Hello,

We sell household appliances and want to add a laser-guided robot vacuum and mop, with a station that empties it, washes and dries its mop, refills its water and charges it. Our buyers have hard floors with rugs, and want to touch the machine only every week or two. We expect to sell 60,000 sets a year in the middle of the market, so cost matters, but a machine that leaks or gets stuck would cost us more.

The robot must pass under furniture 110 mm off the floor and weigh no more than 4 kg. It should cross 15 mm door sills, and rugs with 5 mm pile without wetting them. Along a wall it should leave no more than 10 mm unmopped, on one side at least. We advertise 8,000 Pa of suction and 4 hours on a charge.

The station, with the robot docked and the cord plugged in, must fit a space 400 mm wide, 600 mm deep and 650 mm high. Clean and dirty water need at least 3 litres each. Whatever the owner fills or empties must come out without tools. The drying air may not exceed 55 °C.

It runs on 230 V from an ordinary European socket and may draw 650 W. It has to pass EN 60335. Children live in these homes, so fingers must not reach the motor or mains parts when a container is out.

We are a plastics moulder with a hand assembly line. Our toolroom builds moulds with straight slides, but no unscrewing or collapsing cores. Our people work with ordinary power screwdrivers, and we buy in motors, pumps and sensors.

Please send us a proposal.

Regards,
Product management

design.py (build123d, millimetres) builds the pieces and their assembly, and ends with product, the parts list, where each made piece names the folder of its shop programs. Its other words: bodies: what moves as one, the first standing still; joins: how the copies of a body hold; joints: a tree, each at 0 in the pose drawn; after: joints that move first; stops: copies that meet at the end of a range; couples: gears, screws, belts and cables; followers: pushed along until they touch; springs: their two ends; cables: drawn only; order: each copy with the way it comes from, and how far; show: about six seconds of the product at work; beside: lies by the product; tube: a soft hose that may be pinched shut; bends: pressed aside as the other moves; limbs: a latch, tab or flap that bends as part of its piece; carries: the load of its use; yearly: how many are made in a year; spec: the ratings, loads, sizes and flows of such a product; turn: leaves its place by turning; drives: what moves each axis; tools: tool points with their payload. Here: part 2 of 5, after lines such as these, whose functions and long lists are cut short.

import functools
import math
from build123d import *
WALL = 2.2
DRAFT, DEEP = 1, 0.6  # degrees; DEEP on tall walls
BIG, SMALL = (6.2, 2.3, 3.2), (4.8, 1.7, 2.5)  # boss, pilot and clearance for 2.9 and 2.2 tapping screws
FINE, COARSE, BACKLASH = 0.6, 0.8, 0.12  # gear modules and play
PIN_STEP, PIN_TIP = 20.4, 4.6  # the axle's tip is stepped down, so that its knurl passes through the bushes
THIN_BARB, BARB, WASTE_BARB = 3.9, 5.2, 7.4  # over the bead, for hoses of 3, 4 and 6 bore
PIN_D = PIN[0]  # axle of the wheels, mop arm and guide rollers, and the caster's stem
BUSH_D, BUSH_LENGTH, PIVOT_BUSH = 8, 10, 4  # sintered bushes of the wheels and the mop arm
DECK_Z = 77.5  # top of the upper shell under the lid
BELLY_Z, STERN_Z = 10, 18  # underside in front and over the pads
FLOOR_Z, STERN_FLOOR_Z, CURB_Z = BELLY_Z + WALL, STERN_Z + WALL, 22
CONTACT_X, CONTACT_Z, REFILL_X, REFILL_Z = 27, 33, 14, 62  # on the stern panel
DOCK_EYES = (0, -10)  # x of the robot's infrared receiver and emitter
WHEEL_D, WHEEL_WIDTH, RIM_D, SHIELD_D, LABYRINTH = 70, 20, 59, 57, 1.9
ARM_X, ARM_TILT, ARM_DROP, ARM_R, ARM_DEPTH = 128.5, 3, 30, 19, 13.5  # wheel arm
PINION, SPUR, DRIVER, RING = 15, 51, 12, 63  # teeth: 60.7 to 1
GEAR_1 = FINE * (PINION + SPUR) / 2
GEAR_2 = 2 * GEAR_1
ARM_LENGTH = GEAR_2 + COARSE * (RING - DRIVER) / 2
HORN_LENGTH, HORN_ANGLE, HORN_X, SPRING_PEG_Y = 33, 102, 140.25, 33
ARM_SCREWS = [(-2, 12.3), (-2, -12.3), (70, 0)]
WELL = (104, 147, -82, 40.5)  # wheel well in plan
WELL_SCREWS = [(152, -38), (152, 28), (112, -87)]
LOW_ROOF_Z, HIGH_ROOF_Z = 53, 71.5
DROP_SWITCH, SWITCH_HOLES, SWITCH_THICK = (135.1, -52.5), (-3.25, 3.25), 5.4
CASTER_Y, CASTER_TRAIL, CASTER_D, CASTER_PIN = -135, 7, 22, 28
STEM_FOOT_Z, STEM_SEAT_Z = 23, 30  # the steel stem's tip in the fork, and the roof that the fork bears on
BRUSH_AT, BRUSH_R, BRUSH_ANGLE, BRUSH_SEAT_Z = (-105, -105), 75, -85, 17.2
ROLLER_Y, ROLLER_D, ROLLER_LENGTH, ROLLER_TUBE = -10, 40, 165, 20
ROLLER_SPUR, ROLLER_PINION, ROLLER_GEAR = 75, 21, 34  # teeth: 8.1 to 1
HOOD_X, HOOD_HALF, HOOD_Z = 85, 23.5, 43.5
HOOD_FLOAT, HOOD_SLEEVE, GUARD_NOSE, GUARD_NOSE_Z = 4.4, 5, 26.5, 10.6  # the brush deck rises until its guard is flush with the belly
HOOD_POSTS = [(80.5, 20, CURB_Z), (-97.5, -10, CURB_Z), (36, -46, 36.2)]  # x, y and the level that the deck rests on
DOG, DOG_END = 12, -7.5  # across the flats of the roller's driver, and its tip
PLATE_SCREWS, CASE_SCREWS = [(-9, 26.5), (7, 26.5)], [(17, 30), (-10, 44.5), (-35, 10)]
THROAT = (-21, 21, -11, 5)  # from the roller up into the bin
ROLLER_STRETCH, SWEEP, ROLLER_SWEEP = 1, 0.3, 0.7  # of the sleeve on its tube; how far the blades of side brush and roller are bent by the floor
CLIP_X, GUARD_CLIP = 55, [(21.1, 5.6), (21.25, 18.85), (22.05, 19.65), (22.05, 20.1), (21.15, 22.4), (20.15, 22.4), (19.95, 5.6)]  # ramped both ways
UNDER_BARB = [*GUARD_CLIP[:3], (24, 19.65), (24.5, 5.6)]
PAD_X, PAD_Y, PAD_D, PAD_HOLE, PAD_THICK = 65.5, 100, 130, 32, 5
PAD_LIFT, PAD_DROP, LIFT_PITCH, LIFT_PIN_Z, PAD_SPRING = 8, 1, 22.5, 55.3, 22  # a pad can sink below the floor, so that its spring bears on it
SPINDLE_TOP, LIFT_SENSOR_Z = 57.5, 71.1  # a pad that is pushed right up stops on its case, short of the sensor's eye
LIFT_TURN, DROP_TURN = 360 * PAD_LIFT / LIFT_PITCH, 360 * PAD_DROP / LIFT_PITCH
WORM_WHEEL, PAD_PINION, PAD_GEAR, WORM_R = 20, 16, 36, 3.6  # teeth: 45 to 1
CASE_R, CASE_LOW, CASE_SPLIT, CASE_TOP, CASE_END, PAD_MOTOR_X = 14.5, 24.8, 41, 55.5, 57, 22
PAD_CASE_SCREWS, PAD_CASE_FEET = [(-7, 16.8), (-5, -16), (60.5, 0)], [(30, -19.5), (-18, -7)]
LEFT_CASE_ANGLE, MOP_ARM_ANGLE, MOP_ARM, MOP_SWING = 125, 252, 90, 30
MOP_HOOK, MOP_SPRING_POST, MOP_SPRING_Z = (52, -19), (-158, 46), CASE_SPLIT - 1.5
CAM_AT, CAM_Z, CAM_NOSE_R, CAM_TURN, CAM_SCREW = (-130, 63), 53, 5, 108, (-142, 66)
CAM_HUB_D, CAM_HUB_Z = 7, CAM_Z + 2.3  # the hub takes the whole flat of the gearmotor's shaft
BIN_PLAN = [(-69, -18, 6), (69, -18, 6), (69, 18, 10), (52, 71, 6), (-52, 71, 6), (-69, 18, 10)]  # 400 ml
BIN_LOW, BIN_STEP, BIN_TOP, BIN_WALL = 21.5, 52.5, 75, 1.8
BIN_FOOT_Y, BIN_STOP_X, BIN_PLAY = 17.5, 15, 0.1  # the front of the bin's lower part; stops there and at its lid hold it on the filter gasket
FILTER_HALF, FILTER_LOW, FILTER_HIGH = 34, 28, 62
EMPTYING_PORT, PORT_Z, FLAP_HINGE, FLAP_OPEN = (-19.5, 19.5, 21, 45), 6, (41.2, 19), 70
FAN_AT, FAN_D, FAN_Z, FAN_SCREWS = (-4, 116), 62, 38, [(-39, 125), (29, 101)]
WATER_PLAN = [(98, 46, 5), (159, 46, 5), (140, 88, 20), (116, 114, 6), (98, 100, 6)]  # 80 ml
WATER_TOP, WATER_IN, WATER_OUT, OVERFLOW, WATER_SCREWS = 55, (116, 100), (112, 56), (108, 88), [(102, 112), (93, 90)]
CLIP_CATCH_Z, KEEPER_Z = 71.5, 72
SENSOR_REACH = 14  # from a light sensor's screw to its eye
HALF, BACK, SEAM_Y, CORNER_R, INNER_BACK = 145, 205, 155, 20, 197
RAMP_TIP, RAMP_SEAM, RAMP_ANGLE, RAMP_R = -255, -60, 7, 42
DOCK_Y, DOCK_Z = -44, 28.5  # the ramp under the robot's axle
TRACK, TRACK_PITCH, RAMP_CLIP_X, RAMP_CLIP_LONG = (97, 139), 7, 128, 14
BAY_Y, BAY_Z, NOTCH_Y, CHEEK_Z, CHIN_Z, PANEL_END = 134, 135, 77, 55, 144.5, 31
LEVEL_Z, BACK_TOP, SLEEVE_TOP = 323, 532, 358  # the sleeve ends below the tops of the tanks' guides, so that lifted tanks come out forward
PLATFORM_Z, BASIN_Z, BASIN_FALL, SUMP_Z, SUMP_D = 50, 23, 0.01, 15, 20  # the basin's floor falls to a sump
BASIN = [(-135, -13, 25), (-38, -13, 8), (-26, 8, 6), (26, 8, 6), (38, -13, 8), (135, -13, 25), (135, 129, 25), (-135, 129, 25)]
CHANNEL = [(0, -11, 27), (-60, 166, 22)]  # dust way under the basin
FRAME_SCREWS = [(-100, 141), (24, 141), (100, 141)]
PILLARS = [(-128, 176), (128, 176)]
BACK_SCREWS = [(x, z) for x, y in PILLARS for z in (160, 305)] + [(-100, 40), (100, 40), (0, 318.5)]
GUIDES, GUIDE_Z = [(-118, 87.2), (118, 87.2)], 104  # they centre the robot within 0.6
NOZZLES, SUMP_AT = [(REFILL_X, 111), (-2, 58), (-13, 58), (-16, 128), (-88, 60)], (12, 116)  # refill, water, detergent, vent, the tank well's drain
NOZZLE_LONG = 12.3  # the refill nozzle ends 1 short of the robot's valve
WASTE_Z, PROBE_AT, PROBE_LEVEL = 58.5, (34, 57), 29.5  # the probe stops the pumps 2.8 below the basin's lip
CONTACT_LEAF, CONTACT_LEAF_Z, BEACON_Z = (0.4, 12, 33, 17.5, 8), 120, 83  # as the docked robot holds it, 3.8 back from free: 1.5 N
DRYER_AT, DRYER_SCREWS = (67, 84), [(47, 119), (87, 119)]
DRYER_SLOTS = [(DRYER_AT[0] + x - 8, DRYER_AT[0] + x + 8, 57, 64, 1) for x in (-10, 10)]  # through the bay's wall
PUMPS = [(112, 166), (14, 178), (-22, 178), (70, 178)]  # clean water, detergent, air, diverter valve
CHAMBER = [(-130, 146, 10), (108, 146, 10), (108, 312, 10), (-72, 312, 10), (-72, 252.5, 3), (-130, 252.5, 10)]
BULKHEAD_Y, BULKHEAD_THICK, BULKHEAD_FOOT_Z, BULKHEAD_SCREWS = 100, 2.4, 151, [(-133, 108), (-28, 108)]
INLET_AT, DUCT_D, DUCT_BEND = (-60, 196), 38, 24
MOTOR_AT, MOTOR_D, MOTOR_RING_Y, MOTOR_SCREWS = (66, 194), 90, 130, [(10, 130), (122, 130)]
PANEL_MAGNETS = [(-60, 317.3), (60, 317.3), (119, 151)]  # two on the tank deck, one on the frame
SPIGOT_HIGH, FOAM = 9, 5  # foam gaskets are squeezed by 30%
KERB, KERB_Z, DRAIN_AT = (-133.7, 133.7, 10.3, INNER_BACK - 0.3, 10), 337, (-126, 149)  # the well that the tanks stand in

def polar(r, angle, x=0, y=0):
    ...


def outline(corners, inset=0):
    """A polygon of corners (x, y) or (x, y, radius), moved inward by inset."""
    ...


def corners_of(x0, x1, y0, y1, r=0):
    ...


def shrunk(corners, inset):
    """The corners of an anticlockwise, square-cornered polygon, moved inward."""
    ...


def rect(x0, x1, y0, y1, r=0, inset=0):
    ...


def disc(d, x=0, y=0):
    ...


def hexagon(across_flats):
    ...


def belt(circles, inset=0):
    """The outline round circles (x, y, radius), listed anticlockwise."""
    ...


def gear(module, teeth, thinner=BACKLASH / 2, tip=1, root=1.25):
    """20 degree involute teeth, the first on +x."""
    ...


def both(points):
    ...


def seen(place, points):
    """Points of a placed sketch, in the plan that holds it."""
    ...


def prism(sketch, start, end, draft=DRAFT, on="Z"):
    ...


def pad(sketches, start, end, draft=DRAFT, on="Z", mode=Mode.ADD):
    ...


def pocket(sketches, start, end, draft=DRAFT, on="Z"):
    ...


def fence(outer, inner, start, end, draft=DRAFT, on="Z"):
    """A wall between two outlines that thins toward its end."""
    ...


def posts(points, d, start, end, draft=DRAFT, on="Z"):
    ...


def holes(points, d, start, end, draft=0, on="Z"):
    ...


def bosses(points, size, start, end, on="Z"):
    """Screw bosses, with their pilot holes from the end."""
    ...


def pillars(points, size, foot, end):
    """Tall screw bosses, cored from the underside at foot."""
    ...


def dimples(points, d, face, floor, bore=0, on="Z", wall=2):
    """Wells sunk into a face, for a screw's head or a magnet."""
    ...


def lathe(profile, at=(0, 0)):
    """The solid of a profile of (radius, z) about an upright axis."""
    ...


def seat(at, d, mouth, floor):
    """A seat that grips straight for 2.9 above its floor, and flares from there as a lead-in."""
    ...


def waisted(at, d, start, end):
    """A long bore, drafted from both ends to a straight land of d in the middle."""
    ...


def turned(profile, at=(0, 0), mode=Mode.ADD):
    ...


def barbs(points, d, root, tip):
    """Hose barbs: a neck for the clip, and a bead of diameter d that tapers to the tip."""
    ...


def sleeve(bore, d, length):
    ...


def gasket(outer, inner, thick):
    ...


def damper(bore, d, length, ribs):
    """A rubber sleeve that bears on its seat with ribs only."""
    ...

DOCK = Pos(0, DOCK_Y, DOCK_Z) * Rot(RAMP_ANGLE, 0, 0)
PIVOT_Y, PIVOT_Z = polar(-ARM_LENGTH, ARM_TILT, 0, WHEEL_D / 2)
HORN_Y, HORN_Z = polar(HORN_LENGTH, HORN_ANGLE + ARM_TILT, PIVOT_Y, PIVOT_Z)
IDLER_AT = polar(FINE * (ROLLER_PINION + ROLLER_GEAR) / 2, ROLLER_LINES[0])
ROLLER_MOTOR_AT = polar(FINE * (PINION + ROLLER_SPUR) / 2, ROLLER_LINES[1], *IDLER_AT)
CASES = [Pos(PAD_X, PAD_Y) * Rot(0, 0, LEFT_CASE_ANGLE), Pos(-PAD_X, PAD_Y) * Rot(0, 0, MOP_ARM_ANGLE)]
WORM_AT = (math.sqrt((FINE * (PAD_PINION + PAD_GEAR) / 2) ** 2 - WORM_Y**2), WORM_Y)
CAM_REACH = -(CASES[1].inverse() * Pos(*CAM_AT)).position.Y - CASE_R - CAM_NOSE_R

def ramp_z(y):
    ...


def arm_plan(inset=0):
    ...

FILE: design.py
def make_arm_cover():
    top = ARM_DEPTH + 2
    with BuildPart() as part:
        pad(arm_plan(), ARM_DEPTH, top)
        fence(arm_plan(2.2), arm_plan(3.2), ARM_DEPTH + 0.1, ARM_DEPTH - 1.2)  # pilot
        dimples(ARM_SCREWS, 4.8, top, 10.9, SMALL[2], wall=1.5)
        posts([(0, 0)], 8, top - 0.1, top + 3.4)  # outer journal
        holes([(0, 0)], 4, top + 3.4, top, DRAFT)
        posts([(GEAR_1, 0)], 6.6, ARM_DEPTH + 0.1, 11.8)
        posts([(GEAR_2, 0)], 6.8, ARM_DEPTH + 0.1, 6.8)
        posts([(ARM_LENGTH, 0)], 9, ARM_DEPTH + 0.1, 8)
        holes([(GEAR_1, 0), (GEAR_2, 0)], 2.91, 6, top - 1.2)
        holes([(ARM_LENGTH, 0)], PIN_TIP + 0.37, 8, top - 1.2, DEEP)
    return part.part


def make_pinion():
    with BuildPart() as part:
        pad(gear(FINE, PINION), 0, 4.7, 0)
        holes([(0, 0)], 1.91, 0, 4.7)
    return part.part


def dished(teeth, face, floor):
    """Cores a spur gear between its hub and its rim."""
    add(prism(disc(FINE * teeth - 5), face, floor, 3) - prism(disc(7), face, floor, -3), mode=Mode.SUBTRACT)

def make_first_gear():
    with BuildPart() as part:
        pad(gear(FINE, PINION), 2.3, 7.5, 0)
        pad(gear(FINE, SPUR), 7.5, 11.5, 0)
        dished(SPUR, 11.5, 9.5)
        holes([(0, 0)], 3.15, 2, 12)
    return part.part


def make_second_gear():
    with BuildPart() as part:
        pad(gear(COARSE, DRIVER, 0.1), -7.9, -0.5, 0)
        posts([(0, 0)], 11.4, 2.4, -0.5)
        pad(gear(FINE, SPUR), 2.4, 6.5, 0)
        dished(SPUR, 6.5, 4.4)
        waisted((0, 0), 3.1, -7.9, 6.5)
    return part.part


def tyre_keys(grow):
    return [rect(RIM_D / 2 - 1.2 - grow, RIM_D / 2 + 1, -2 - grow, 2 + grow).rotate(Axis.Z, 60 * k) for k in range(6)]


def make_wheel():
    r, inner, outer = RIM_D / 2, -1, -1 - WHEEL_WIDTH
    with BuildPart() as part:
        turned([(0, -9), (r - 2.6, -9), (r - 2.6, inner), (r - 0.1, inner), (r, -10), (r - 0.1, outer), (r - 2.6, outer), (r - 2.8, -11.2), (6.3, -11.2), (6.1, -19), (0, -19)])
        posts([(0, 0)], RIM_D - 3, -9.5, -1.5, 0)
        pocket(gear(COARSE, RING, -0.1, 1.25, 0.7), inner, -9, 0)
        holes([(0, 0)], RIM_D - 2.6, inner, -LABYRINTH - 0.4, DRAFT)
        pad([rect(5.5, r - 2, -0.8, 0.8).rotate(Axis.Z, 60 * k + 30) for k in range(6)], -11, -18)
        pocket(tyre_keys(0.1), outer, -12)
        waisted((0, 0), BUSH_D - 0.09, -19, -9)
    return part.part


def make_tyre():
    r, inner, outer = WHEEL_D / 2, -1, -1 - WHEEL_WIDTH
    with BuildPart() as part:
        turned([(RIM_D / 2 - 0.65, inner), (r, inner, 1), (r, outer, 1), (RIM_D / 2 - 0.65, outer)])  # stretched onto the rim
        pad(tyre_keys(-0.2), outer, -12.2)
        for start, phase in ((inner, 4), (outer, 14)):  # staggered tread
            pocket([rect(r - 2.2, r + 1, -1.8, 1.8).rotate(Axis.Z, 20 * k + phase) for k in range(18)], start, (inner + outer) / 2)
    return part.part


def wheel_housing(s, staked=True):
    x0, x1, y0, y1 = WELL
    plan = lambda far, inset=0: outline([(s * x0, y0, 4), (s * far, y0, 4), (s * far, y1, 4), (s * x0, y1, 7)], inset)
    slot = lambda r: outline([(PIVOT_Y - r - 0.3, CURB_Z - 1), (PIVOT_Y + r + 0.3, CURB_Z - 1), (PIVOT_Y + r, PIVOT_Z + r, r - 0.2), (PIVOT_Y - r, PIVOT_Z + r, r - 0.2)])
    bulge = (s * 122, s * 133.4, -30, 29, 3)  # room for the arm's shield
    with BuildPart() as part:
        pad(plan(x1), CURB_Z, LOW_ROOF_Z + 2, DEEP)
        pad(plan(131), CURB_Z, HIGH_ROOF_Z + 2, DEEP)
        pad(rect(*bulge), CURB_Z, 68, DEEP)
        pad([belt([(s * x, y, 3.8), (s * min(x, x1 - 1), max(y, y0 + 1), 3.8)]) for x, y in WELL_SCREWS], CURB_Z, CURB_Z + WALL)
        pocket(plan(x1, 1.9), CURB_Z, LOW_ROOF_Z + 0.2, DEEP)
        pocket(plan(131, 1.9), CURB_Z, HIGH_ROOF_Z, DEEP)
        pocket(rect(*bulge, 1.9), CURB_Z, 66, DEEP)
        holes([(s * x, y) for x, y in WELL_SCREWS], BIG[2], CURB_Z, CURB_Z + WALL)
        # forks over the arm's journals, and the way out for the motor's plug
        pad(rect(s * 122.5, s * 125.5, y0 + 1.2, PIVOT_Y + 22), HIGH_ROOF_Z + 1, 28, DEEP)
        pocket(slot(18.35), s * 120, s * 127, 0, "X")
        pocket(slot(4.1), s * 143, s * 149, 0, "X")
        pocket(slot(12), s * 102, s * 108, 0, "X")
        # the horn's slot ends the drop; pegs for the spring and the drop switch
        pocket(rect(s * (HORN_X - 2.4), s * (HORN_X + 2.4), PIVOT_Y - 16, PIVOT_Y + 10.95), LOW_ROOF_Z + 2, LOW_ROOF_Z, 0)
        y, roof = SPRING_PEG_Y, LOW_ROOF_Z + 1  # the spring's hook lies in a notch of a rib over the rear wall
        anchor = [(y - 16, roof), (y1 - 0.6, roof), (y1 - 0.9, 66), (y + 4, 66), (y + 3.9, HORN_Z - 0.5), (y + 2.1, HORN_Z - 0.5), (y + 2, 68), (y - 2.05, 68), (y - 2.15, 60), (y - 15.9, roof + 1.6)]
        add(prism(outline(anchor), s * (HORN_X - 2), s * (HORN_X + 2), 0, "X") & prism(rect(s * (HORN_X - 1.4), s * (HORN_X + 1.4), 0, 50), roof, 70, DEEP))
        pegs, top = [(s * DROP_SWITCH[0], DROP_SWITCH[1] + d) for d in SWITCH_HOLES], LOW_ROOF_Z + 2 + SWITCH_THICK
        posts(pegs, 1.9, LOW_ROOF_Z + 1, top + (0.4 if staked else 3), 0)
        if staked:
            posts(pegs, 3.3, top, top + 1, 0)
    return part.part


def make_left_wheel_housing():
    return wheel_housing(1)


def make_right_wheel_housing():
    return wheel_housing(-1)


WHEEL_SPRING = SPRING_PEG_Y - 2.15 - HORN_Y - 5.3


def make_wheel_spring():
    return sleeve(4.8, 6.4, WHEEL_SPRING)


def caster_reliefs():
    """The fork is cut back before and behind the axle, so that a sill meets the wheel."""
    y, z = -CASTER_TRAIL, CASTER_D / 2
    return [prism(outline([(y + s * 3.4, 7), (y + s * 9, z), (y + s * 15, z), (y + s * 15, 6), (y + s * 3.4, 6)]), -16, 16, 0, "X") for s in (1, -1)]


def make_caster_fork():
    y, z = -CASTER_TRAIL, CASTER_D / 2
    with BuildPart() as part:
        pad(rect(-13, 13, y - 14, y + 14, 10), 7, 28)
        pad([rect(s * 12, s * (CASTER_PIN / 2 + 0.3), y - 3.4, y + 3.4) for s in (1, -1)], 7, 16)  # the axle's bosses
        pocket(rect(-13, 13, y - 14, y + 14, 10, 2), 7, 25.8)
        add(caster_reliefs(), mode=Mode.SUBTRACT)
        # the stem's boss, with a narrow thrust face on top
        pad(outline([(-4.5, -4.5, 4.2), (4.5, -4.5, 4.2), (4.5, 5.8), (-4.5, 5.8)]), 26, STEM_FOOT_Z)
        turned([(0, 27), (4.5, 27), (4.4, STEM_SEAT_Z - 0.9), (3.6, STEM_SEAT_Z - 0.1), (0, STEM_SEAT_Z - 0.1)])
        holes([(0, 0)], PIN_TIP - 0.09, STEM_FOOT_Z, STEM_SEAT_Z)
        holes([(y, z)], 2.91, -16, 16, on="X")
    return part.part


def make_caster_wheel():
    r = CASTER_D / 2
    with BuildPart() as part:
        turned([(1.57, 0), (1.68, -10.2), (3.3, -10.2), (3.5, -1), (6.9, -1), (7.1, -8.5), (8.3, -8.5), (r - 0.5, -4, 6), (r, 0), (r - 0.5, 4, 6), (8.3, 8.5), (7.1, 8.5), (6.9, 1), (3.5, 1), (3.3, 10.2), (1.68, 10.2)])
    return part.part


# ======== Robot
def make_side_brush():
    with BuildPart() as part:
        turned([(3, 6), (3, 8.4), (14, 8.4), (BRUSH_R, 1.2 - SWEEP), (BRUSH_R, -SWEEP), (14, 6)])
        add([prism(outline([(0, -2.2), (45, -2.2), (BRUSH_R + 1, -5), (BRUSH_R + 1, 5), (45, 2.2), (0, 2.2)]), -1, 9, 0).rotate(Axis.Z, 120 * k) for k in range(3)], mode=Mode.INTERSECT)
        turned([(0, 4.5), (5.4, 4.5, 1), (5.6, 6), (5.4, 13), (0, 13)])
        add(prism(disc(3.7), 13, 6.5, 0) - prism(rect(1.35, 3, -3, 3), 13, 6.5, 0), mode=Mode.SUBTRACT)  # stretched over the flatted shaft
    return part.part


def make_roller_hood():
    """It carries roller, guard and drive, and floats on three posts of the chassis."""
    y, cap = ROLLER_Y, (-91, -84, ROLLER_Y - 10, ROLLER_Y + 10)
    arch = lambda inset: outline([(y - HOOD_HALF - 0.2, 0), (y + HOOD_HALF + 0.2, 0), (y + HOOD_HALF - 0.3, HOOD_Z, 12), (y - HOOD_HALF + 0.3, HOOD_Z, 14)], inset)
    plan = rect(-HOOD_X - 0.5, HOOD_X + 5, y - HOOD_HALF + 0.07, y + HOOD_HALF - 0.07)
    with BuildPart() as part:
        pad(arch(0), -HOOD_X - 0.5, HOOD_X, 0, "X")
        add(prism(plan, CURB_Z, 8, DEEP) + prism(plan, CURB_Z, 50, 0.7), mode=Mode.INTERSECT)
        add([prism(rect(*cap, 1), CURB_Z, z, DEEP) for z in (8, 29.5)])
        for (a, b, z), root in zip(HOOD_POSTS, ((80.5, 11), (-87, y), (36, -27))):
            pad(belt([(a, b, 4.4), (*root, 4.4)]), z, z + WALL)
            posts([(a, b)], 8.6, z + 1, z + HOOD_SLEEVE)
        pad([belt([(y + a, 20 + b, 2.6), (y + a, HOOD_Z - 2, 2.9)]) for a, b in PLATE_SCREWS], HOOD_X - 8, HOOD_X, 0, "X")
        pad(rect(*THROAT, 4, -3.4), HOOD_Z - 5, HOOD_Z)
        pad(rect(*THROAT, 4, -1.8), HOOD_Z - 3, HOOD_Z + 2.5)
        add(prism(arch(2), -HOOD_X - 0.5, HOOD_X + 1, 0, "X") & prism(rect(-HOOD_X + 1.4, HOOD_X + 5, -50, 30), 7, 50, DEEP), mode=Mode.SUBTRACT)
        pocket(rect(-89.2, -80, y - 7.3, y + 7.3), 8, 27.2, DEEP)
        pocket(rect(*THROAT, 4), HOOD_Z + 2.5, 30)
        for a, b, z in HOOD_POSTS:
            holes([(a, b)], 6, z, z + HOOD_SLEEVE, DEEP)
        pocket(rect(y - 30, y - 21, 0, GUARD_NOSE_Z), -HOOD_X - 1, HOOD_X + 1, 0, "X")  # for the guard's nose
        holes([(y + a, 20 + b) for a, b in PLATE_SCREWS], SMALL[1], HOOD_X, HOOD_X - 6.5, on="X")
        pocket([rect(x - 4.5, x + 4.5, 19, 23) for x in (-CLIP_X, CLIP_X)], y - 30, y + 30, 0, "Y")  # windows for the guard's clips
    return part.part


def at_clips(profile):
    """A profile of (distance from the roller's axis, z) at each of the guard's four clips."""
    sides = [outline([(ROLLER_Y + s * a, z) for a, z in profile]) for s in (1, -1)]
    return [prism(side, x - 5, x + 5, 0, "X") & prism(rect(x - 4.2, x + 4.2, -50, 30), 5, 23) for x in (-CLIP_X, CLIP_X) for side in sides]


def make_roller_guard():
    y = ROLLER_Y
    with BuildPart() as part:
        pad(outline([(-91, y - HOOD_HALF, 2), (HOOD_X - 0.3, y - HOOD_HALF, 2), (HOOD_X - 0.3, y + HOOD_HALF, 2), (-85.8, y + HOOD_HALF, 2), (-91, y + 12.5, 2)]), 8, 5.6)
        pocket(rect(-83, 83, y - 17, y + 17, 1), 8, 5.6, 0)
        pad(rect(-91, HOOD_X - 0.3, y - GUARD_NOSE, y - 21.4), 8, GUARD_NOSE_Z)
        pad(rect(-88.6, -85.6, y - 5, y + 5), 7, 12.9)  # holds the end cap
        add(at_clips(GUARD_CLIP))
        add(at_clips(UNDER_BARB), mode=Mode.SUBTRACT)
        pocket(outline([(y - GUARD_NOSE - 1, 10.3), (y - GUARD_NOSE - 1, 5), (y - 17.5, 5)]), -92, HOOD_X, 0, "X")  # a sill lifts the deck by this ramp
    return part.part


SCRAPER, SCRAPER_HALF = [(0, 5.6), (4, 5.6), (4, 4.6), (1.2, 4.6), (0.9, 0.2), (0.3, 0.2)], 80


def make_scraper():
    with BuildPart() as part:
        pad(outline(SCRAPER), -SCRAPER_HALF, SCRAPER_HALF, 0, "X")
    return part.part


def make_roller_tube():
    return sleeve(ROLLER_TUBE - 2, ROLLER_TUBE, ROLLER_LENGTH - 4)


def make_roller_sleeve():
    r, half = ROLLER_D / 2 + ROLLER_SWEEP, ROLLER_LENGTH / 2 - 2.5
    blades = [p for k in range(4) for p in (polar(11.9, 90 * k - 6), polar(r, 90 * k - 2.2), polar(r, 90 * k + 2.2), polar(11.9, 90 * k + 6))]
    section = Wire([e for k in range(0, 16, 4) for e in (*(Edge.make_line(blades[k + i], blades[k + i + 1]) for i in range(3)), Edge.make_three_point_arc(blades[k + 3], polar(11.9, 22.5 * k + 45), blades[(k + 4) % 16]))])
    with BuildPart() as part:
        add(Solid.extrude_linear_with_rotation(Face(section), (0, 0, 0), (0, 0, half), 50))
        mirror(about=Plane.XY)  # chevron blades
        holes([(0, 0)], ROLLER_TUBE - ROLLER_STRETCH, -half, half)
    return part.part


def roller_plug():
    turned([(0, 0), (12, 0), (11.95, 2), (8.92, 2), (8.82, 12), (6.8, 12), (6.6, 2), (0, 2)])


def make_drive_plug():
    with BuildPart() as part:
        roller_plug()
        posts([(0, 0)], 15, 1.5, 7.8, 0)
        pocket(hexagon(DOG + 0.8), 0, 6, 0.55)  # the play lets the roller tilt out
    return part.part


def make_drive_dog():
    """Pressed onto the roller gear's hexagon, which it also keeps in the bearing."""
    with BuildPart() as part:
        pad(hexagon(DOG + 0.05), -0.6, DOG_END + 0.5, 0.55)
        pad(hexagon(DOG - 0.07), DOG_END + 0.5, DOG_END, 40)
        pocket(hexagon(6.52), -0.6, DOG_END, 0.55)
    return part.part


def make_idle_plug():
    with BuildPart() as part:
        roller_plug()
        posts([(0, 0)], 7, 1.5, 12)
        holes([(0, 0)], 2.91, 0, 10.2)
    return part.part


def make_end_cap():
    with BuildPart() as part:
        pad(rect(-7, 7, -7, 7, 2), 0, 3.6)
        posts([(0, 0)], 7, 3, 5.9)
        holes([(0, 0)], 3.1, 0, 5.9)
    return part.part


def gearbox_plan(inset=0):
    return belt([(0, 0, 13.8), (IDLER_AT[0] + 0.01, IDLER_AT[1], 26), (*ROLLER_MOTOR_AT, 15.5), (IDLER_AT[0] - 0.01, IDLER_AT[1], 26)], inset)


def make_roller_gear_plate():
    with BuildPart() as part:
        pad([gearbox_plan(), outline([(-HOOD_HALF, -9.4), (-19, -11.8), (HOOD_HALF, -11.8, 2), (HOOD_HALF, 24, 2), (-HOOD_HALF, 24, 2)])] + [disc(7, *p) for p in CASE_SCREWS], 0, 2, 0)
        posts([(0, 0)], 20.4, 1, 6)
        posts([IDLER_AT], 7, 1, 6.2)
        seat((0, 0), 16.06, 6, 1)  # bearing 688, bonded
        holes([(0, 0)], 13.5, 1, 0, 3)
        holes([IDLER_AT], 2.91, 6.2, 1.1)
        holes([ROLLER_MOTOR_AT], 10.2, 0, 2)
        holes([polar(d, 50, *ROLLER_MOTOR_AT) for d in (-8.5, 8.5)], 2.8, 0, 2)
        holes(PLATE_SCREWS + CASE_SCREWS, SMALL[2], 0, 2)
    return part.part


def make_roller_gear_case():
    with BuildPart() as part:
        pad(gearbox_plan(), 2, 18.3)
        posts(CASE_SCREWS, 6, 2, 10)
        pocket(gearbox_plan(1.9), 2, 16.4)
        posts([IDLER_AT], 7, 17, 16)
        holes([IDLER_AT], 3.05, 16, 17.3)
        holes(CASE_SCREWS, SMALL[1], 2, 8.5)
    return part.part


def make_roller_idler():
    with BuildPart() as part:
        pad(gear(FINE, ROLLER_PINION), 6.4, 11.8, 0)
        pad(gear(FINE, ROLLER_SPUR), 11.8, 15.8, 0)
        dished(ROLLER_SPUR, 15.8, 13.8)
        holes([(0, 0)], 3.15, 6, 16)
    return part.part


def make_roller_gear():
    with BuildPart() as part:
        pad(gear(FINE, ROLLER_GEAR), 7, 11.2, 0)
        posts([(0, 0)], 10.2, 7.1, 6)
        posts([(0, 0)], 8.09, 6.1, 0.5, 0)
        pad(hexagon(6.6), 0.6, -6.7, 0.55)
        pad(hexagon(6.4), -6.7, -7.5, 30)
        holes([(0, 0)], 3.6, 11.2, -5.5, DRAFT)
        dished(ROLLER_GEAR, 11.2, 9.2)
    return part.part


def make_throat_seal():
    """A boot stretched over the hood's collar. Its flared lip lies under the bin, and spreads as the deck rises."""
    collar, top = HOOD_Z + 2.5, BIN_STEP + 0.25
    with BuildPart() as part:
        pad(rect(*THROAT, 4, -2.7), HOOD_Z, collar, 0)
        pad(rect(*THROAT, 4, -2.7), collar, top, -20)
        pocket(rect(*THROAT, 4, -1.65), HOOD_Z, collar, 0)
        pocket(rect(*THROAT, 4, -1.65), collar, top, -20)
    return part.part


# ======== Robot: mop drives. A case's origin is on its pad's axis, x runs along the motor.
def case_half(end):
    """Half of a pad drive's housing, from the split to end, with the motor's cradle."""
    way = math.copysign(WALL, end - CASE_SPLIT)
    pad(case_outline(), CASE_SPLIT, end)
    pad([belt([(x, y, 2.9), (x * 0.9, y * 0.8, 2.9)]) for x, y in PAD_CASE_SCREWS], CASE_SPLIT, CASE_SPLIT + (2 if way > 0 else -7.5))
    pocket(case_outline(2), CASE_SPLIT, end - way)
    pad([rect(x, x + 2.2, -CASE_R + 1, CASE_R - 1) for x in (PAD_MOTOR_X - 2.25, 27, 47)], end - way / 2, CASE_SPLIT, DEEP)
    holes([(0, CASE_SPLIT)], 24.36, PAD_MOTOR_X, CASE_END - 3, on="X")
    holes([(0, CASE_SPLIT)], 6.3, PAD_MOTOR_X - 3, PAD_MOTOR_X + 1, on="X")


def case_outline(inset=0):
    r = CASE_R
    return outline([(-r, -r, r), (CASE_END, -r, 3), (CASE_END, r, 3), (22.5, r, 1), (19, r + 5, 6), (8, r + 5, 9), (-r, r - 2.5, 13)], inset)


def pad_case():
    case_half(CASE_LOW)
    turned([(0, 21), (9.6, 21), (9.7, 26), (13, 26), (12.9, 31), (0, 31)])
    posts([WORM_AT], 5.4, 26, 31.2)
    seat((0, 0), 20.91, 31, 27)  # bearing 6702
    holes([(0, 0)], 18.6, 27, 26.4, 3)
    holes([(0, 0)], 15.03, 27, 22.5, DRAFT)  # drag seal
    holes([(0, 0)], 11, 22.5, 21, 3)
    holes([WORM_AT], 1.91, 31.2, 27)
    holes(PAD_CASE_SCREWS, SMALL[1], CASE_SPLIT, CASE_SPLIT - 6, DEEP)
    pad(rect(CASE_END - 6.8, CASE_END - 1.5, -1.2, 1.2), CASE_LOW + 1, CASE_SPLIT - 10.2)  # keys the motor


def make_pad_case():
    with BuildPart() as part:
        pad_case()
        ears = [belt([(x, y, 3.8), (x * 0.8 if x < 0 else x, y * 0.7, 3.8)]) for x, y in PAD_CASE_FEET]
        add([prism(ear, CASE_SPLIT, CASE_SPLIT - WALL) - prism(case_outline(1), CASE_SPLIT + 1, CASE_LOW, 0) for ear in ears])
        holes(PAD_CASE_FEET, BIG[2], CASE_SPLIT, CASE_SPLIT - WALL)
    return part.part


def make_mop_arm():
    with BuildPart() as part:
        pad(rect(CASE_END - 1, MOP_ARM, -4.6, 4.6), CASE_SPLIT, CASE_LOW)
        pocket(rect(64.5, MOP_ARM - 5.8, -2.7, 2.7), CASE_SPLIT, CASE_LOW + 2)
        pocket(rect(CASE_END + 0.5, 63, -2.7, 2.7), CASE_LOW, 32)
        pad_case()
        turned([(0, 21), (5.8, 21), (6.1, CASE_SPLIT), (0, CASE_SPLIT)], (MOP_ARM, 0))
        seat((MOP_ARM, 0), BUSH_D - 0.09, 21, 21 + PIVOT_BUSH)
        seat((MOP_ARM, 0), BUSH_D - 0.09, CASE_SPLIT, CASE_SPLIT - PIVOT_BUSH)
        waisted((MOP_ARM, 0), 6.4, 21 + PIVOT_BUSH, CASE_SPLIT - PIVOT_BUSH)
        pad(belt([(*MOP_HOOK, 3.2), (MOP_HOOK[0], -CASE_R - 0.5, 2)]), CASE_SPLIT, CASE_SPLIT - 3)
        holes([MOP_HOOK], 2.6, CASE_SPLIT, CASE_SPLIT - 3)
    return part.part


def make_pad_cover():
    with BuildPart() as part:
        case_half(CASE_TOP)
        posts([(0, 0)], 26, CASE_TOP - 1, 49.3)
        posts([WORM_AT], 5.4, CASE_TOP - 1, 44.3)
        posts([(0, 0)], 22.4, CASE_TOP - 1, 65)
        bosses([(SENSOR_REACH, 0)], SMALL, CASE_TOP - 0.1, LIFT_SENSOR_Z)
        pad(rect(10.4, 12.4, -1.8, 1.8), CASE_TOP - 0.1, 65)
        pad(rect(2, CASE_END - 0.5, -CASE_R + 0.3, -CASE_R + 2.3), CASE_TOP - 1, 62, DEEP)  # the cam's rail
        seat((0, 0), 20.91, 49.3, 53.3)  # bearing 6702
        holes([(0, 0)], 18.6, 53, 65, DRAFT)
        holes([WORM_AT], 2.05, 44, 47.5)
        holes(PAD_CASE_SCREWS, SMALL[2], CASE_SPLIT, CASE_SPLIT + 3)
        pocket(rect(50, 54.5, -9, 9, 1), CASE_TOP, CASE_TOP - 3, 0)  # motor leads
    return part.part


def make_worm_wheel():
    with BuildPart() as part:
        pad(gear(FINE, PAD_PINION), 31.4, 38, 0)
        pad(gear(FINE, WORM_WHEEL, 0), 38, 44.1, 0)
        holes([(0, 0)], 2.12, 31, 45)
    return part.part


def pad_gear(hand):
    """The output gear. Two helical ramps on its top lift the spindle when it turns backward."""
    top = 53.1
    height = lambda a: LIFT_PIN_Z - 1.27 + LIFT_PITCH * a / 360
    rib = lambda a: Wire.make_polygon([(*polar(r, hand * a), z) for r, z in ((5.05, top - 1), (7.05, top - 1), (6.9, height(a)), (5.2, height(a)))])
    beside = lambda a, side: [polar(1.05, hand * (a + side * 90), *polar(r, hand * a)) for r in (4.8, 7.3)]
    with BuildPart() as part:
        turned([(0, 27), (7.54, 27), (7.54, 31), (8.3, 31), (8.3, 34), (8.05, 49.3), (7.54, 49.3), (7.54, top), (0, top)])
        pad(gear(FINE, PAD_GEAR), 31.5, 36.3, 0)
        ramp = Solid.make_loft([rib(-DROP_TURN - 4 + 15 * k) for k in range(12)])
        stop = prism(outline(beside(LIFT_TURN, 1) + beside(180 - DROP_TURN, -1)[::-1]), top - 0.5, height(LIFT_TURN) + 2.6, DEEP)
        add([piece.rotate(Axis.Z, a) for piece in (ramp, stop) for a in (0, 180)])
        holes([(0, 0)], 10.7, 27, 50, DEEP)
        holes([(0, 0)], 6.25, 50, top)
    return part.part


def make_left_pad_gear():
    return pad_gear(1)


def make_right_pad_gear():
    return pad_gear(-1)


def make_pad_spindle():
    with BuildPart() as part:
        turned([(0, 12), (5.1, 12), (4.92, 28), (3.05, 28), (2.78, SPINDLE_TOP), (0, SPINDLE_TOP)])
        pocket(hexagon(6.7), 12, 23.6, DEEP)
        holes([(0, 0)], BIG[1], 23.6, 33.8, DEEP)  # the screw that the pad's magnet clings to
        holes([(0, 0)], 2.9, SPINDLE_TOP, 35.6, 0.55)
        holes([(0, LIFT_PIN_Z)], 1.91, -4, 4, on="X")
    return part.part


def make_drag_seal():
    """A garter spring keeps its lips on the spindle as they wear: 40 N mm of drag. The ramps need 26 N mm to lift, and push back with 10."""
    with BuildPart() as part:
        turned([(7.55, 0), (7.55, 3), (5.3, 3), (4.6, 2.5), (4.6, 2.1), (5.3, 1.5), (4.6, 0.9), (4.6, 0.5), (5.3, 0)])
    return part.part


def make_pad_spring():
    return sleeve(7.9, 9, PAD_SPRING)


def make_bumper_keeper():
    with BuildPart() as part:
        top = DECK_Z - WALL - 0.2 - KEEPER_Z
        turned([(1.2, 0), (3.9, 0), (4, 1.4), (6.4, 1.4), (6.5, top), (2.55, top), (2.5, 1.6), (1.2, 1.6)])
    return part.part


def make_pad_carrier():
    r, top = PAD_D / 2 - 3, PAD_THICK + 1.8
    with BuildPart() as part:
        turned([(0, PAD_THICK), (r, PAD_THICK), (r - 0.1, top + 1), (r - 1.7, top + 1), (r - 1.8, top), (7, top), (6.8, 11.9), (0, 11.9)])
        pad([rect(6, r - 1, -0.6, 0.6).rotate(Axis.Z, 45 * k) for k in range(8)], top - 0.5, top + 0.9)
        pad(hexagon(6.5), 11.5, 21.1, DEEP)
        holes([(0, 0)], 10, PAD_THICK, 9.9, DRAFT)
        holes([(0, 0)], 2.6, 9, 16.6, DRAFT)
        holes([(0, 0)], 4.1, 21.1, 18.1)
        pocket([rect(28, 39, -8, 8, 2).rotate(Axis.Z, 45 * k + 22.5) for k in range(8)], PAD_THICK, top, 0)  # let the water through to the cloth
    return part.part


def make_mop_pad():
    return sleeve(PAD_HOLE, PAD_D, PAD_THICK)


def make_arm_cam():
    with BuildPart() as part:
        pad(belt([(0, 0, 6), (CAM_REACH + 0.35, 0, CAM_NOSE_R)]), 57.5, 61.5)
        pocket(belt([(7, 0, 3.6), (CAM_REACH, 0, 3)]), 61.5, 59.5)
        posts([(0, 0)], CAM_HUB_D, 58, CAM_HUB_Z)
        add(prism(disc(2.95), CAM_Z, 62, 0) - prism(rect(-2, 2, 0.97, 2), CAM_Z, 62, 0), mode=Mode.SUBTRACT)
    return part.part


def make_cam_motor_cap():
    x, y = CAM_SCREW[0] - CAM_AT[0], CAM_SCREW[1] - CAM_AT[1]
    with BuildPart() as part:
        pad([rect(-7.3, 7.3, -8.3, 8.3, 1.5), belt([(x, y, 3.5), (-4, y, 3.5)])], CAM_Z, CAM_Z + 2, 0)
        holes([(0, 0)], 4.1, CAM_Z, CAM_Z + 2)
        holes([(x, y)], SMALL[2], CAM_Z, CAM_Z + 2)
    return part.part


MOP_SPRING_FROM = seen(CASES[1], [MOP_HOOK])[0]
MOP_SPRING = math.dist(MOP_SPRING_FROM, MOP_SPRING_POST) - 3.3 - 2


def make_mop_spring():
    return sleeve(3.6, 4.5, MOP_SPRING)


# ======== Robot: air and water
BIN_BACK = BIN_PLAN[3][1]
GASKET_WINDOW = corners_of(-FILTER_HALF, FILTER_HALF, FILTER_LOW, FILTER_HIGH, 3)
FLAP, FAN_RING, BIN_CATCH_Z = corners_of(-17, 17, 22.6, 38.2, 4), (29, 44, FOAM), (69.9, 72.3)
GASKET = corners_of(-FILTER_HALF - 5, FILTER_HALF + 5, FILTER_LOW - 5, FILTER_HIGH + 5, 8)


def make_bin():
    with BuildPart() as part:
        pad(outline(BIN_PLAN), BIN_TOP, BIN_LOW, DEEP)
        pocket(rect(-80, 80, -30, BIN_FOOT_Y), BIN_LOW, BIN_STEP)
        room = prism(outline(BIN_PLAN, BIN_WALL), BIN_TOP, BIN_LOW + BIN_WALL, DEEP)
        add(room - prism(rect(-80, 80, -30, BIN_FOOT_Y + BIN_WALL), BIN_LOW, BIN_STEP + BIN_WALL), mode=Mode.SUBTRACT)
        pad(rect(*THROAT, 4, -1.8), BIN_STEP + 1, BIN_STEP + 6)
        pocket(rect(*THROAT, 4), BIN_STEP, BIN_STEP + 6)
        # filter window between two rails, the emptying hole with the lugs of its flap, and the lid's catches
        pad([rect(s * 38.3, s * 40.5, BIN_BACK - 14.5, BIN_BACK - 1.2) for s in (1, -1)], BIN_LOW + 1, 68, 0.55)
        pad([rect(s * 35, s * 40.2, BIN_BACK - 14.6, BIN_BACK - 12.6) for s in (1, -1)], BIN_LOW + 1, 45, 0.55)
        pocket(rect(-FILTER_HALF, FILTER_HALF, FILTER_LOW, FILTER_HIGH, 3), BIN_BACK + 1, BIN_BACK - 4, 0, "Y")
        pocket(rect(-15, 15, 24.3, 36.6, 3), BIN_LOW, BIN_LOW + BIN_WALL, 0)
        y, z = FLAP_HINGE
        pad([rect(s * 15.8, s * 18.4, y - 2.6, y + 2.6) for s in (1, -1)], BIN_LOW + 0.5, z - 2.6)
        holes([FLAP_HINGE], 1.95, -19, 19, on="X")
        pocket(rect(-6.3, 6.3, *BIN_CATCH_Z), -30, 80, 0, "Y")
    return part.part


def make_bin_lid():
    with BuildPart() as part:
        pad(outline(BIN_PLAN), BIN_TOP, BIN_TOP + 2)
        fence(outline(BIN_PLAN, BIN_WALL + 0.1), outline(BIN_PLAN, BIN_WALL + 1.5), BIN_TOP + 0.1, BIN_TOP - 6, DEEP)
        low, high = BIN_CATCH_Z
        barb = [(-0.6, low - 0.4), (-0.15, low - 0.4), (0.6, low + 1.1), (0.6, high - 0.65), (-0.15, high + 0.1), (-0.6, high + 0.1)]
        pad([outline([(y + s * (a - BIN_WALL), z) for a, z in barb]) for y, s in ((BIN_PLAN[0][1], -1), (BIN_BACK, 1))], -6, 6, 0, "X")
        pad([rect(-18, 18, y, y + 17, 5) for y in (10, 32)], BIN_TOP + 1, BIN_TOP - 8)  # finger wells
        pad([rect(x - 0.8, x + 0.8, BIN_BACK - 11.5, BIN_BACK - 4.5) for x in (-25, 25)], BIN_TOP + 1, BIN_LOW + BIN_WALL + 42.15)  # hold the filter down
        pocket([rect(-18, 18, y, y + 17, 5, 1.8) for y in (10, 32)], BIN_TOP + 2, BIN_TOP - 6.2)
    return part.part


def make_emptying_flap():
    """A stiff door under the bin. Its spring holds 700 Pa of dirt, and the station's suction pulls it open."""
    y, z = FLAP_HINGE
    with BuildPart() as part:
        pad([outline(FLAP)] + [rect(s * 9.3, s * 15.2, y - 5, y - 1.3) for s in (1, -1)], z, BIN_LOW - 0.9)
        for s in (1, -1):
            posts([FLAP_HINGE], 4.4, s * 9, s * 15.5, 0, "X")
        holes([FLAP_HINGE], 2.15, -16, 16, on="X")
    return part.part


def make_flap_seal():
    with BuildPart() as part:
        pad(outline(FLAP), 0, 1, 0)
    return part.part


FLAP_LEGS = [(-1.6, FLAP_HINGE[0] - 9, FLAP_HINGE[1] - 0.15), (1.6, FLAP_HINGE[0] + 3.2, BIN_LOW - 0.1)]  # on the flap, on the bin

def make_flap_spring():
    """Eight coils of 0.4 wire round the flap's pin, wound up by 55 degrees as it sits."""
    y, z = FLAP_HINGE
    with BuildPart() as part:
        posts([FLAP_HINGE], 3.6, -1.8, 1.8, 0, "X")
        for tip, root in zip(FLAP_LEGS, (polar(1.55, -100, y, z), polar(1.55, -30, y, z))):
            leg = Vector(tip) - Vector(tip[0], *root)
            add(Solid.make_cylinder(0.19, leg.length, Plane((tip[0], *root), z_dir=leg)))
        holes([FLAP_HINGE], 2.8, -2, 2, on="X")
    return part.part


def make_filter_gasket():
    return gasket(GASKET, GASKET_WINDOW, 2.6)


def make_fan_duct():
    x, y = FAN_AT
    front, roof = BIN_BACK + 1.3, FAN_Z - 3
    hood = [(-39.5, front), (39.5, front), (39.5, 84, 3), (-39.5, 84, 3)]
    floor = [(-36, front + 3), (36, front + 3), (19, 99, 10), (x + 25, y + 24, 20), (x - 25, y + 24, 20), (-27, 99, 10)]
    with BuildPart() as part:
        pad(outline(hood), STERN_FLOOR_Z, 66.5, DEEP)
        pad(outline(floor), STERN_FLOOR_Z, roof)
        pocket(outline(hood, 1.9), STERN_FLOOR_Z, 64.6, DEEP)
        pocket(outline(floor, 2), STERN_FLOOR_Z, roof - WALL)
        pocket([rect(a - 4.8, a + 4.8, FILTER_LOW, FILTER_HIGH, 3) for a in (-29, -17.4, -5.8, 5.8, 17.4, 29)], front - 1, front + 3, 0, "Y")  # too narrow for a finger
        holes([FAN_AT], 28, roof, roof - WALL)
    return part.part


def make_fan_ring():
    return sleeve(*FAN_RING)


def make_water_tank():
    with BuildPart() as part:
        pad(outline(WATER_PLAN), WATER_TOP, STERN_FLOOR_Z + 0.3)
        pad([belt([(x, y, 3.8), (x + 7, y - 3, 3.8)]) for x, y in WATER_SCREWS], WATER_TOP, WATER_TOP - WALL)
        pocket(outline(WATER_PLAN, 1.6), WATER_TOP, STERN_FLOOR_Z + 1.9)
        holes(WATER_SCREWS, BIG[2], WATER_TOP, WATER_TOP - WALL)
        # the overflow pipe vents the tank, and leads what is too much through the chassis onto the left pad
        posts([OVERFLOW], 7.2, STERN_FLOOR_Z + 1, WATER_TOP - 2, DEEP)
        posts([OVERFLOW], 6.3, STERN_FLOOR_Z + 1, STERN_Z - 0.8)
        waisted(OVERFLOW, 3.6, STERN_Z - 0.8, WATER_TOP - 2)
    return part.part


def make_water_tank_lid():
    with BuildPart() as part:
        pad(outline(WATER_PLAN), WATER_TOP, WATER_TOP + 1.8)
        fence(outline(WATER_PLAN, 1.7), outline(WATER_PLAN, 3), WATER_TOP + 0.1, WATER_TOP - 2)
        barbs([WATER_IN, WATER_OUT], THIN_BARB, WATER_TOP + 1, WATER_TOP + 8)
        posts([WATER_OUT], 7, WATER_TOP + 1, STERN_FLOOR_Z + 3.5)  # dip pipe
        holes([WATER_OUT], 3.9, STERN_FLOOR_Z + 3.5, WATER_TOP, DEEP)
        holes([WATER_IN, WATER_OUT], 1.8, WATER_TOP, WATER_TOP + 8)
    return part.part


def make_small_pump_sleeve():
    return damper(21.5, 25.2, 13, 8)


# ======== Station: base and ramp
def wedge(y0, y1, below=0, flat=PLATFORM_Z):
    """All that lies under the ramp's slope and the platform behind it, lowered by below."""
    knee = DOCK_Y + (flat - DOCK_Z) / math.tan(math.radians(RAMP_ANGLE))
    top = [(y1, ramp_z(y1) - below)] if y1 < knee else [(y1, flat - below), (knee, flat - below)]
    return prism(outline([(y0, -5), (y1, -5), *top, (y0, ramp_z(y0) - below)]), -160, 160, 0, "X")


def tracks(y0, y1):
    """Grooves across both wheel tracks, between y0 and y1 along the slope."""
    rows = [y for y in range(-30 * TRACK_PITCH + 2, 40, TRACK_PITCH) if y0 < y < y1]
    add([prism(rect(s * TRACK[0], s * TRACK[1], y, y + 3), 0.5, -0.7, 15).moved(DOCK) for y in rows for s in (1, -1)], mode=Mode.SUBTRACT)


def basin(wall=0):
    """The room in the wash basin and its sump, grown by wall."""
    fall = [(0, SUMP_Z - wall), (SUMP_D / 2 + wall - 0.2, SUMP_Z - wall), (SUMP_D / 2 + wall, BASIN_Z - wall), (210, BASIN_Z - wall + 200 * BASIN_FALL), (210, 70), (0, 70)]
    return prism(outline(BASIN, -wall), 60, 5) & lathe(fall, SUMP_AT)


def make_base():
    plan = (-141.2, 141.2, RAMP_SEAM + 0.3, INNER_BACK + 0.6, 5)
    duct = CHANNEL[1][:2]
    with BuildPart() as part:
        add(prism(rect(*plan), 0, 60) & wedge(-70, 210))
        under = prism(rect(*plan, 2.4), 0, 60) & wedge(-70, 210, 2.5)
        under -= basin(WALL)
        ribs = [prism(rect(x - 1, x + 1, -70, 210), 50, 0, 0.55) for x in (-112, 52, 120)] + [prism(rect(-150, 150, y - 1, y + 1), 50, 0, 0.55) for y in (60,)]
        lugs = [prism(rect(x - 3.4, x + 3.4, INNER_BACK - 11.5, INNER_BACK + 1), PLATFORM_Z, z - 3.6, DEEP) for x, z in BACK_SCREWS[4:6]]
        lugs += [prism(rect(s * (RAMP_CLIP_X + 1.2), s * (RAMP_CLIP_X + 3.6), RAMP_SEAM, RAMP_SEAM + RAMP_CLIP_LONG - 0.9), 30, 0, 0.55) for s in (1, -1)]  # the ramp's catches
        channel = prism(belt(CHANNEL, -2.5), PLATFORM_Z, 3, DEEP)
        add(under.cut(*ribs, *lugs, channel).solids(), mode=Mode.SUBTRACT)
        add(under & prism(belt(CHANNEL), 0, PLATFORM_Z, DEEP), mode=Mode.SUBTRACT)
        pocket(belt(CHANNEL, -3), 0, 3)
        # wash basin, with the posts under its tray
        add(basin(), mode=Mode.SUBTRACT)
        posts(both([(120, 20), (120, 100), (45, 0), (45, 115)]), 4.4, BASIN_Z + 0.1, 50)
        add([prism(disc(6, x, y), 60, 20, 0) - wedge(-70, 210, 4.2, 60) for x, y in both([(120, 20), (120, 100), (45, 0), (45, 115)])], mode=Mode.SUBTRACT)
        # emptying port, and the spigot of the dust duct
        x0, x1, y0, y1 = EMPTYING_PORT
        pocket(rect(x0 + 1, x1 - 1, DOCK_Y + y0, DOCK_Y + y1 - 1, 6), 40, 26)
        posts([duct], DUCT_D - 4.1, PLATFORM_Z - 1, PLATFORM_Z + 10, DEEP)
        holes([duct], DUCT_D - 8, PLATFORM_Z - 3, PLATFORM_Z + 10, DEEP)
        for p in PUMPS:
            fence(disc(34, *p), disc(29.7, *p), PLATFORM_Z - 1, PLATFORM_Z + 14, DEEP)
        holes(FRAME_SCREWS, BIG[2], PLATFORM_Z, PLATFORM_Z - 3)
        holes(BACK_SCREWS[4:6], BIG[1], INNER_BACK + 1, INNER_BACK - 9.5, on="Y")
        pocket([rect(x - 1.5, x + 1.5, INNER_BACK - 9.5, INNER_BACK - 2) for x, z in BACK_SCREWS[4:6]], PLATFORM_Z, BACK_SCREWS[4][1] + 3.4)  # cores the lugs
        pocket([rect(s * (RAMP_CLIP_X - 4), s * (RAMP_CLIP_X + 1.2), RAMP_SEAM - 1, RAMP_SEAM + 5) for s in (1, -1)], 0, 13)
        tracks(-15, 24)
        chock = outline([(-12.9, -0.5), (-10.7, -0.5), (-11.3, 1.8), (-12.3, 1.8)])  # holds the docked wheels on the slope; the tyres give as they roll over it
        add([prism(chock, s * 105, s * 130, DRAFT, "X").moved(DOCK) for s in (1, -1)])
    return part.part


def make_channel_cover():
    with BuildPart() as part:
        pad(belt(CHANNEL, -2.4), 3, 0.8)
    return part.part


PORT_LIP = (shrunk(corners_of(*EMPTYING_PORT, 3), -6), corners_of(*EMPTYING_PORT, 3), 8)


def make_port_lip():
    """Drawn in the robot's frame: it seals against the skirt of the robot's emptying port."""
    return gasket(*PORT_LIP)


def make_ramp():
    plan = lambda inset: outline([(-HALF, RAMP_TIP, RAMP_R), (HALF, RAMP_TIP, RAMP_R), (HALF, RAMP_SEAM), (-HALF, RAMP_SEAM)], inset)
    with BuildPart() as part:
        add(prism(plan(0), 0, 40) & wedge(-270, -50))
        under = prism(plan(2.4), 0, 40) & wedge(-250, -50, 2.7)
        ribs = [prism(rect(x - 0.9, x + 0.9, -260, -50), 30, 0, 0.55) for x in (-118, -60, 0, 60, 118)] + [prism(rect(-150, 150, y - 0.9, y + 0.9), 30, 0, 0.55) for y in (-170, -115)]
        add(under.cut(*ribs).solids(), mode=Mode.SUBTRACT)
        tracks(-200, -21)
        for s in (1, -1):
            # clips into the base, ramped both ways; the buttons in the sides are fixed, and the ramp pulls off by hand
            clip = [(-1, -1.5), (1, -1.5), (1, RAMP_CLIP_LONG - 1.3), (2.1, RAMP_CLIP_LONG - 0.2), (2.1, RAMP_CLIP_LONG + 0.6), (0.4, RAMP_CLIP_LONG + 5), (-1, RAMP_CLIP_LONG + 5)]
            pad(outline([(s * (RAMP_CLIP_X + x), RAMP_SEAM + y) for x, y in clip]), 0, 11, DEEP)
            key = [disc(15, -91, 10.5), rect(-108, -91, 6.5, 13)]
            add(prism(key[0], s * 146, s * 143.6, 0, "X").fuse(prism(key[1], s * 146, s * 143.6, 0, "X")).cut(prism(disc(12, -91, 10.5), s * 146, s * 143.6, 0, "X"), prism(rect(-109, -91, 8, 11.5), s * 146, s * 143.6, 0, "X")), mode=Mode.SUBTRACT)
            pocket(rect(-79.5, -78, 6, 17), s * 146, s * 143.6, 0, "X")
    return part.part


def make_wash_tray():
    """Drawn in the robot's frame: its ribs scrub the pads."""
    plan = [(-131, 35, 24), (-41, 35, 6), (-28, 56, 8), (28, 56, 8), (41, 35, 6), (131, 35, 24), (131, 169, 24), (41, 169, 3), (41, 151, 5), (24, 146, 5), (2, 146, 5), (2, 169, 3), (-131, 169, 24)]
    with BuildPart() as part:
        pad(outline(plan), -4.17, -2.2)
        pad([rect(23, 58, -0.9, 0.9).moved(Pos(x, PAD_Y) * Rot(0, 0, 60 * k + 30)) for x in (-PAD_X, PAD_X) for k in range(6)], -2.5, 0, 3)
        for x in (-PAD_X, PAD_X):
            fence(disc(48, x, PAD_Y), disc(44.4, x, PAD_Y), -2.5, 0, 3)
        # one rib leads water and detergent to the middle, a dam shares them out, and they pond under each pad's inner rear
        pad([belt([(-26, 165, 0.9), (-1.5, 134, 0.9)]), rect(-16, 16, PAD_Y + 28, PAD_Y + 29.8)], -2.5, 0, 3)
        posts([polar(r, 60 * k + a, x, PAD_Y) for x in (-PAD_X, PAD_X) for k in range(6) for r, a in ((40, 12), (52, 14), (52, -14))], 3, -2.5, 0, 5)
        pocket([rect(26, 50, -2, 2, 1).moved(Pos(x, PAD_Y) * Rot(0, 0, 60 * k)) for x, pond in ((-PAD_X, 1), (PAD_X, 2)) for k in range(6) if k != pond], -2, -4.5, 0)
        holes(both([(PAD_X, PAD_Y - 16)]), 8, -2, -4.5)
    return part.part


def make_strainer():
    """It stands in the sump and holds the waste hose's end. Its slots are 1 wide, and the way behind them 5."""
    with BuildPart() as part:
        turned([(4.4, 14), (8.3, 14, 1), (8.5, 6), (8.4, 0), (7.1, 0), (6.9, 12), (4.4, 12)])
        pocket([rect(-10, 10, -0.52, 0.52).rotate(Axis.Z, 20 * k) for k in range(9)], 0, 4, DEEP)
    return part.part


# ======== Station: tower
SIDE_IN = HALF - 3.3


def tower_plan(back, inset=0):
    return outline([(-HALF, 0, CORNER_R), (HALF, 0, CORNER_R), (HALF, back), (-HALF, back)], inset)


def magnet_lugs(points, root):
    """Lugs for the fixed magnets that hold the front panel."""
    for x, z in points:
        pad(rect(x - 5, x + 5, 5.55, 9.8), root, z + math.copysign(4.5, z - root), DEEP)
    holes(points, 6.1, 5, 7.6, on="Y")


def make_frame():
    deck = BAY_Z + 2.6
    side = [(RAMP_SEAM + 0.3, 0), (SEAM_Y, 0), (SEAM_Y, LEVEL_Z), (PANEL_END + 0.5, LEVEL_Z), (PANEL_END + 0.5, BAY_Z), (NOTCH_Y, BAY_Z, 10), (NOTCH_Y, CHEEK_Z), (RAMP_SEAM + 0.3, ramp_z(RAMP_SEAM) + 1)]
    bay = [(-150, 60), (150, 60), (150, 80), (132, 80, 3), (132, 112, 10), (105, BAY_Y, 10), (-105, BAY_Y, 10), (-132, 112, 10), (-132, 80, 3), (-150, 80)]
    with BuildPart() as part:
        # side walls, thickest at the bay's ceiling
        for s in (1, -1):
            wall = prism(outline([(s * HALF, 0), (s * HALF, LEVEL_Z), (s * (HALF - 1.55), LEVEL_Z), (s * SIDE_IN, deck), (s * SIDE_IN, BAY_Z), (s * (HALF - 2), 0)]), -70, 160, 0, "Y")
            add(wall & prism(outline(side), -150, 150, 0, "X"))
        # ceiling, with the chin along its front
        pad([tower_plan(PANEL_END + 1), rect(-HALF + 1, HALF - 1, PANEL_END, SEAM_Y - 1), rect(-141, 141, SEAM_Y - 2, INNER_BACK)], BAY_Z, deck, 0)
        add((prism(tower_plan(60), BAY_Z, CHIN_Z, DEEP) - prism(tower_plan(60, 2.6), BAY_Z, CHIN_Z, -DEEP)) & prism(rect(-150, 150, -5, PANEL_END + 1), 0, 200, 0))
        pocket(rect(-40, 40, -1, 4), CHIN_Z, deck, DEEP)
        # back wall of the bay
        wall = prism(outline(bay, -3.4), BAY_Z + 1, PLATFORM_Z, 0.55) - prism(outline(bay), BAY_Z + 1, PLATFORM_Z, -0.55)
        add(wall & prism(rect(-HALF + 1, HALF - 1, 78, 150), 0, 200, 0))
        pad([belt([(x, y, 3.1), (x, BAY_Y + 4.2, 3.1)]) for x, y in FRAME_SCREWS], PLATFORM_Z, PLATFORM_Z + 9.5, DEEP)
        holes(FRAME_SCREWS, BIG[1], PLATFORM_Z, PLATFORM_Z + 8.5, DEEP)
        bosses(DRYER_SCREWS, BIG, BAY_Y + 2.5, BAY_Y + 10, "Y")
        posts(both([(CONTACT_X, CONTACT_LEAF_Z)]), SMALL[0], BAY_Y + 2, BAY_Y + 8, on="Y")
        holes(both([(CONTACT_X, CONTACT_LEAF_Z)]), SMALL[1], BAY_Y - 1, BAY_Y + 8, on="Y")
        holes(both([(CONTACT_X + 8, CONTACT_LEAF_Z + 6)]), 3.5, BAY_Y - 1, BAY_Y + 5, on="Y")
        holes(NOZZLES, 6.1, BAY_Y - 1, BAY_Y + 5, on="Y")
        holes([(x, BEACON_Z) for x in DOCK_EYES], 5.05, BAY_Y - 1, BAY_Y + 5, on="Y")
        holes([PROBE_AT], 6.1, BAY_Y - 1, BAY_Y + 5, on="Y")
        holes([(SUMP_AT[0], WASTE_Z)], 10, BAY_Y - 1, BAY_Y + 5, on="Y")
        pocket([rect(*slot) for slot in DRYER_SLOTS], BAY_Y - 1, BAY_Y + 5, 0, "Y")
        posts(GUIDES, 10, BAY_Z + 1, GUIDE_Z + 14.2)
        holes(GUIDES, PIN_TIP - 0.09, GUIDE_Z + 14.2, deck)
        holes(GUIDES, PIN_D + 0.15, GUIDE_Z + 14.2, GUIDE_Z + PIN_STEP, DEEP)
        magnet_lugs(PANEL_MAGNETS[2:], deck - 1)
        # pillars under the tank deck, with the rear cover's bosses
        posts(PILLARS, 24, deck - 1, LEVEL_Z - 5, DEEP)
        posts(BACK_SCREWS[:4], BIG[0] + 0.4, PILLARS[0][1] + 8.5, INNER_BACK, on="Y")
        holes(PILLARS, 19.6, BAY_Z, LEVEL_Z - 7.2, DEEP)
        posts(PILLARS, BIG[0], LEVEL_Z - 6, LEVEL_Z - 14.7)
        holes(PILLARS, BIG[1], LEVEL_Z - 5, LEVEL_Z - 13.2)
        holes(BACK_SCREWS[:4], BIG[1], INNER_BACK, INNER_BACK - 8.5, on="Y")
        # motor saddle, the bulkhead's bosses, the dust box's runners, and ways for the duct, hoses and cables
        x, z = MOTOR_AT
        pad([rect(x - 47.5, x + 47.5, MOTOR_RING_Y + d - 1.3, MOTOR_RING_Y + d + 1.3) for d in (-5, 5)], deck - 1, z - 18, DEEP)
        holes([MOTOR_AT], MOTOR_D + 5.6, MOTOR_RING_Y - 8, MOTOR_RING_Y + 8, on="Y")
        pillars(MOTOR_SCREWS, BIG, BAY_Z, z - 0.5)
        bosses(BULKHEAD_SCREWS, BIG, deck - 0.1, BULKHEAD_FOOT_Z)
        pad([rect(x - 1, x + 1, 12, 76) for x in (-100, 80)], deck - 1, CHAMBER[0][1])
        pocket([rect(-84, 36, 139.6, 192, 6), disc(16, 133, 140), disc(14, 100, 182), disc(12, *DRAIN_AT)], deck, BAY_Z, 0)
    return part.part


def make_light_bar():
    with BuildPart() as part:
        pad(rect(-39.8, 39.8, 0, CHIN_Z - BAY_Z - 2.7, 0.5), 0, 2.6, DRAFT)
    return part.part


def make_guide_roller():
    with BuildPart() as part:
        turned([(2.65, 0), (4.3, 0), (4.4, 6), (6, 6), (6.1, 0.5), (7.7, 0.5), (8, 7), (7.7, 13.5), (6.1, 13.5), (6, 8), (4.4, 8), (4.3, 14), (2.65, 14)])
    return part.part


def make_nozzle():
    with BuildPart() as part:
        turned([(0, NOZZLE_LONG), (2.6, NOZZLE_LONG), (3.1, 2), (4.4, 2), (4.5, 0), (3, 0), (3, -3), (0, -3)])
        barbs([(0, 0)], BARB, -3, -12)
        waisted((0, 0), 2.4, -12, NOZZLE_LONG)
    return part.part
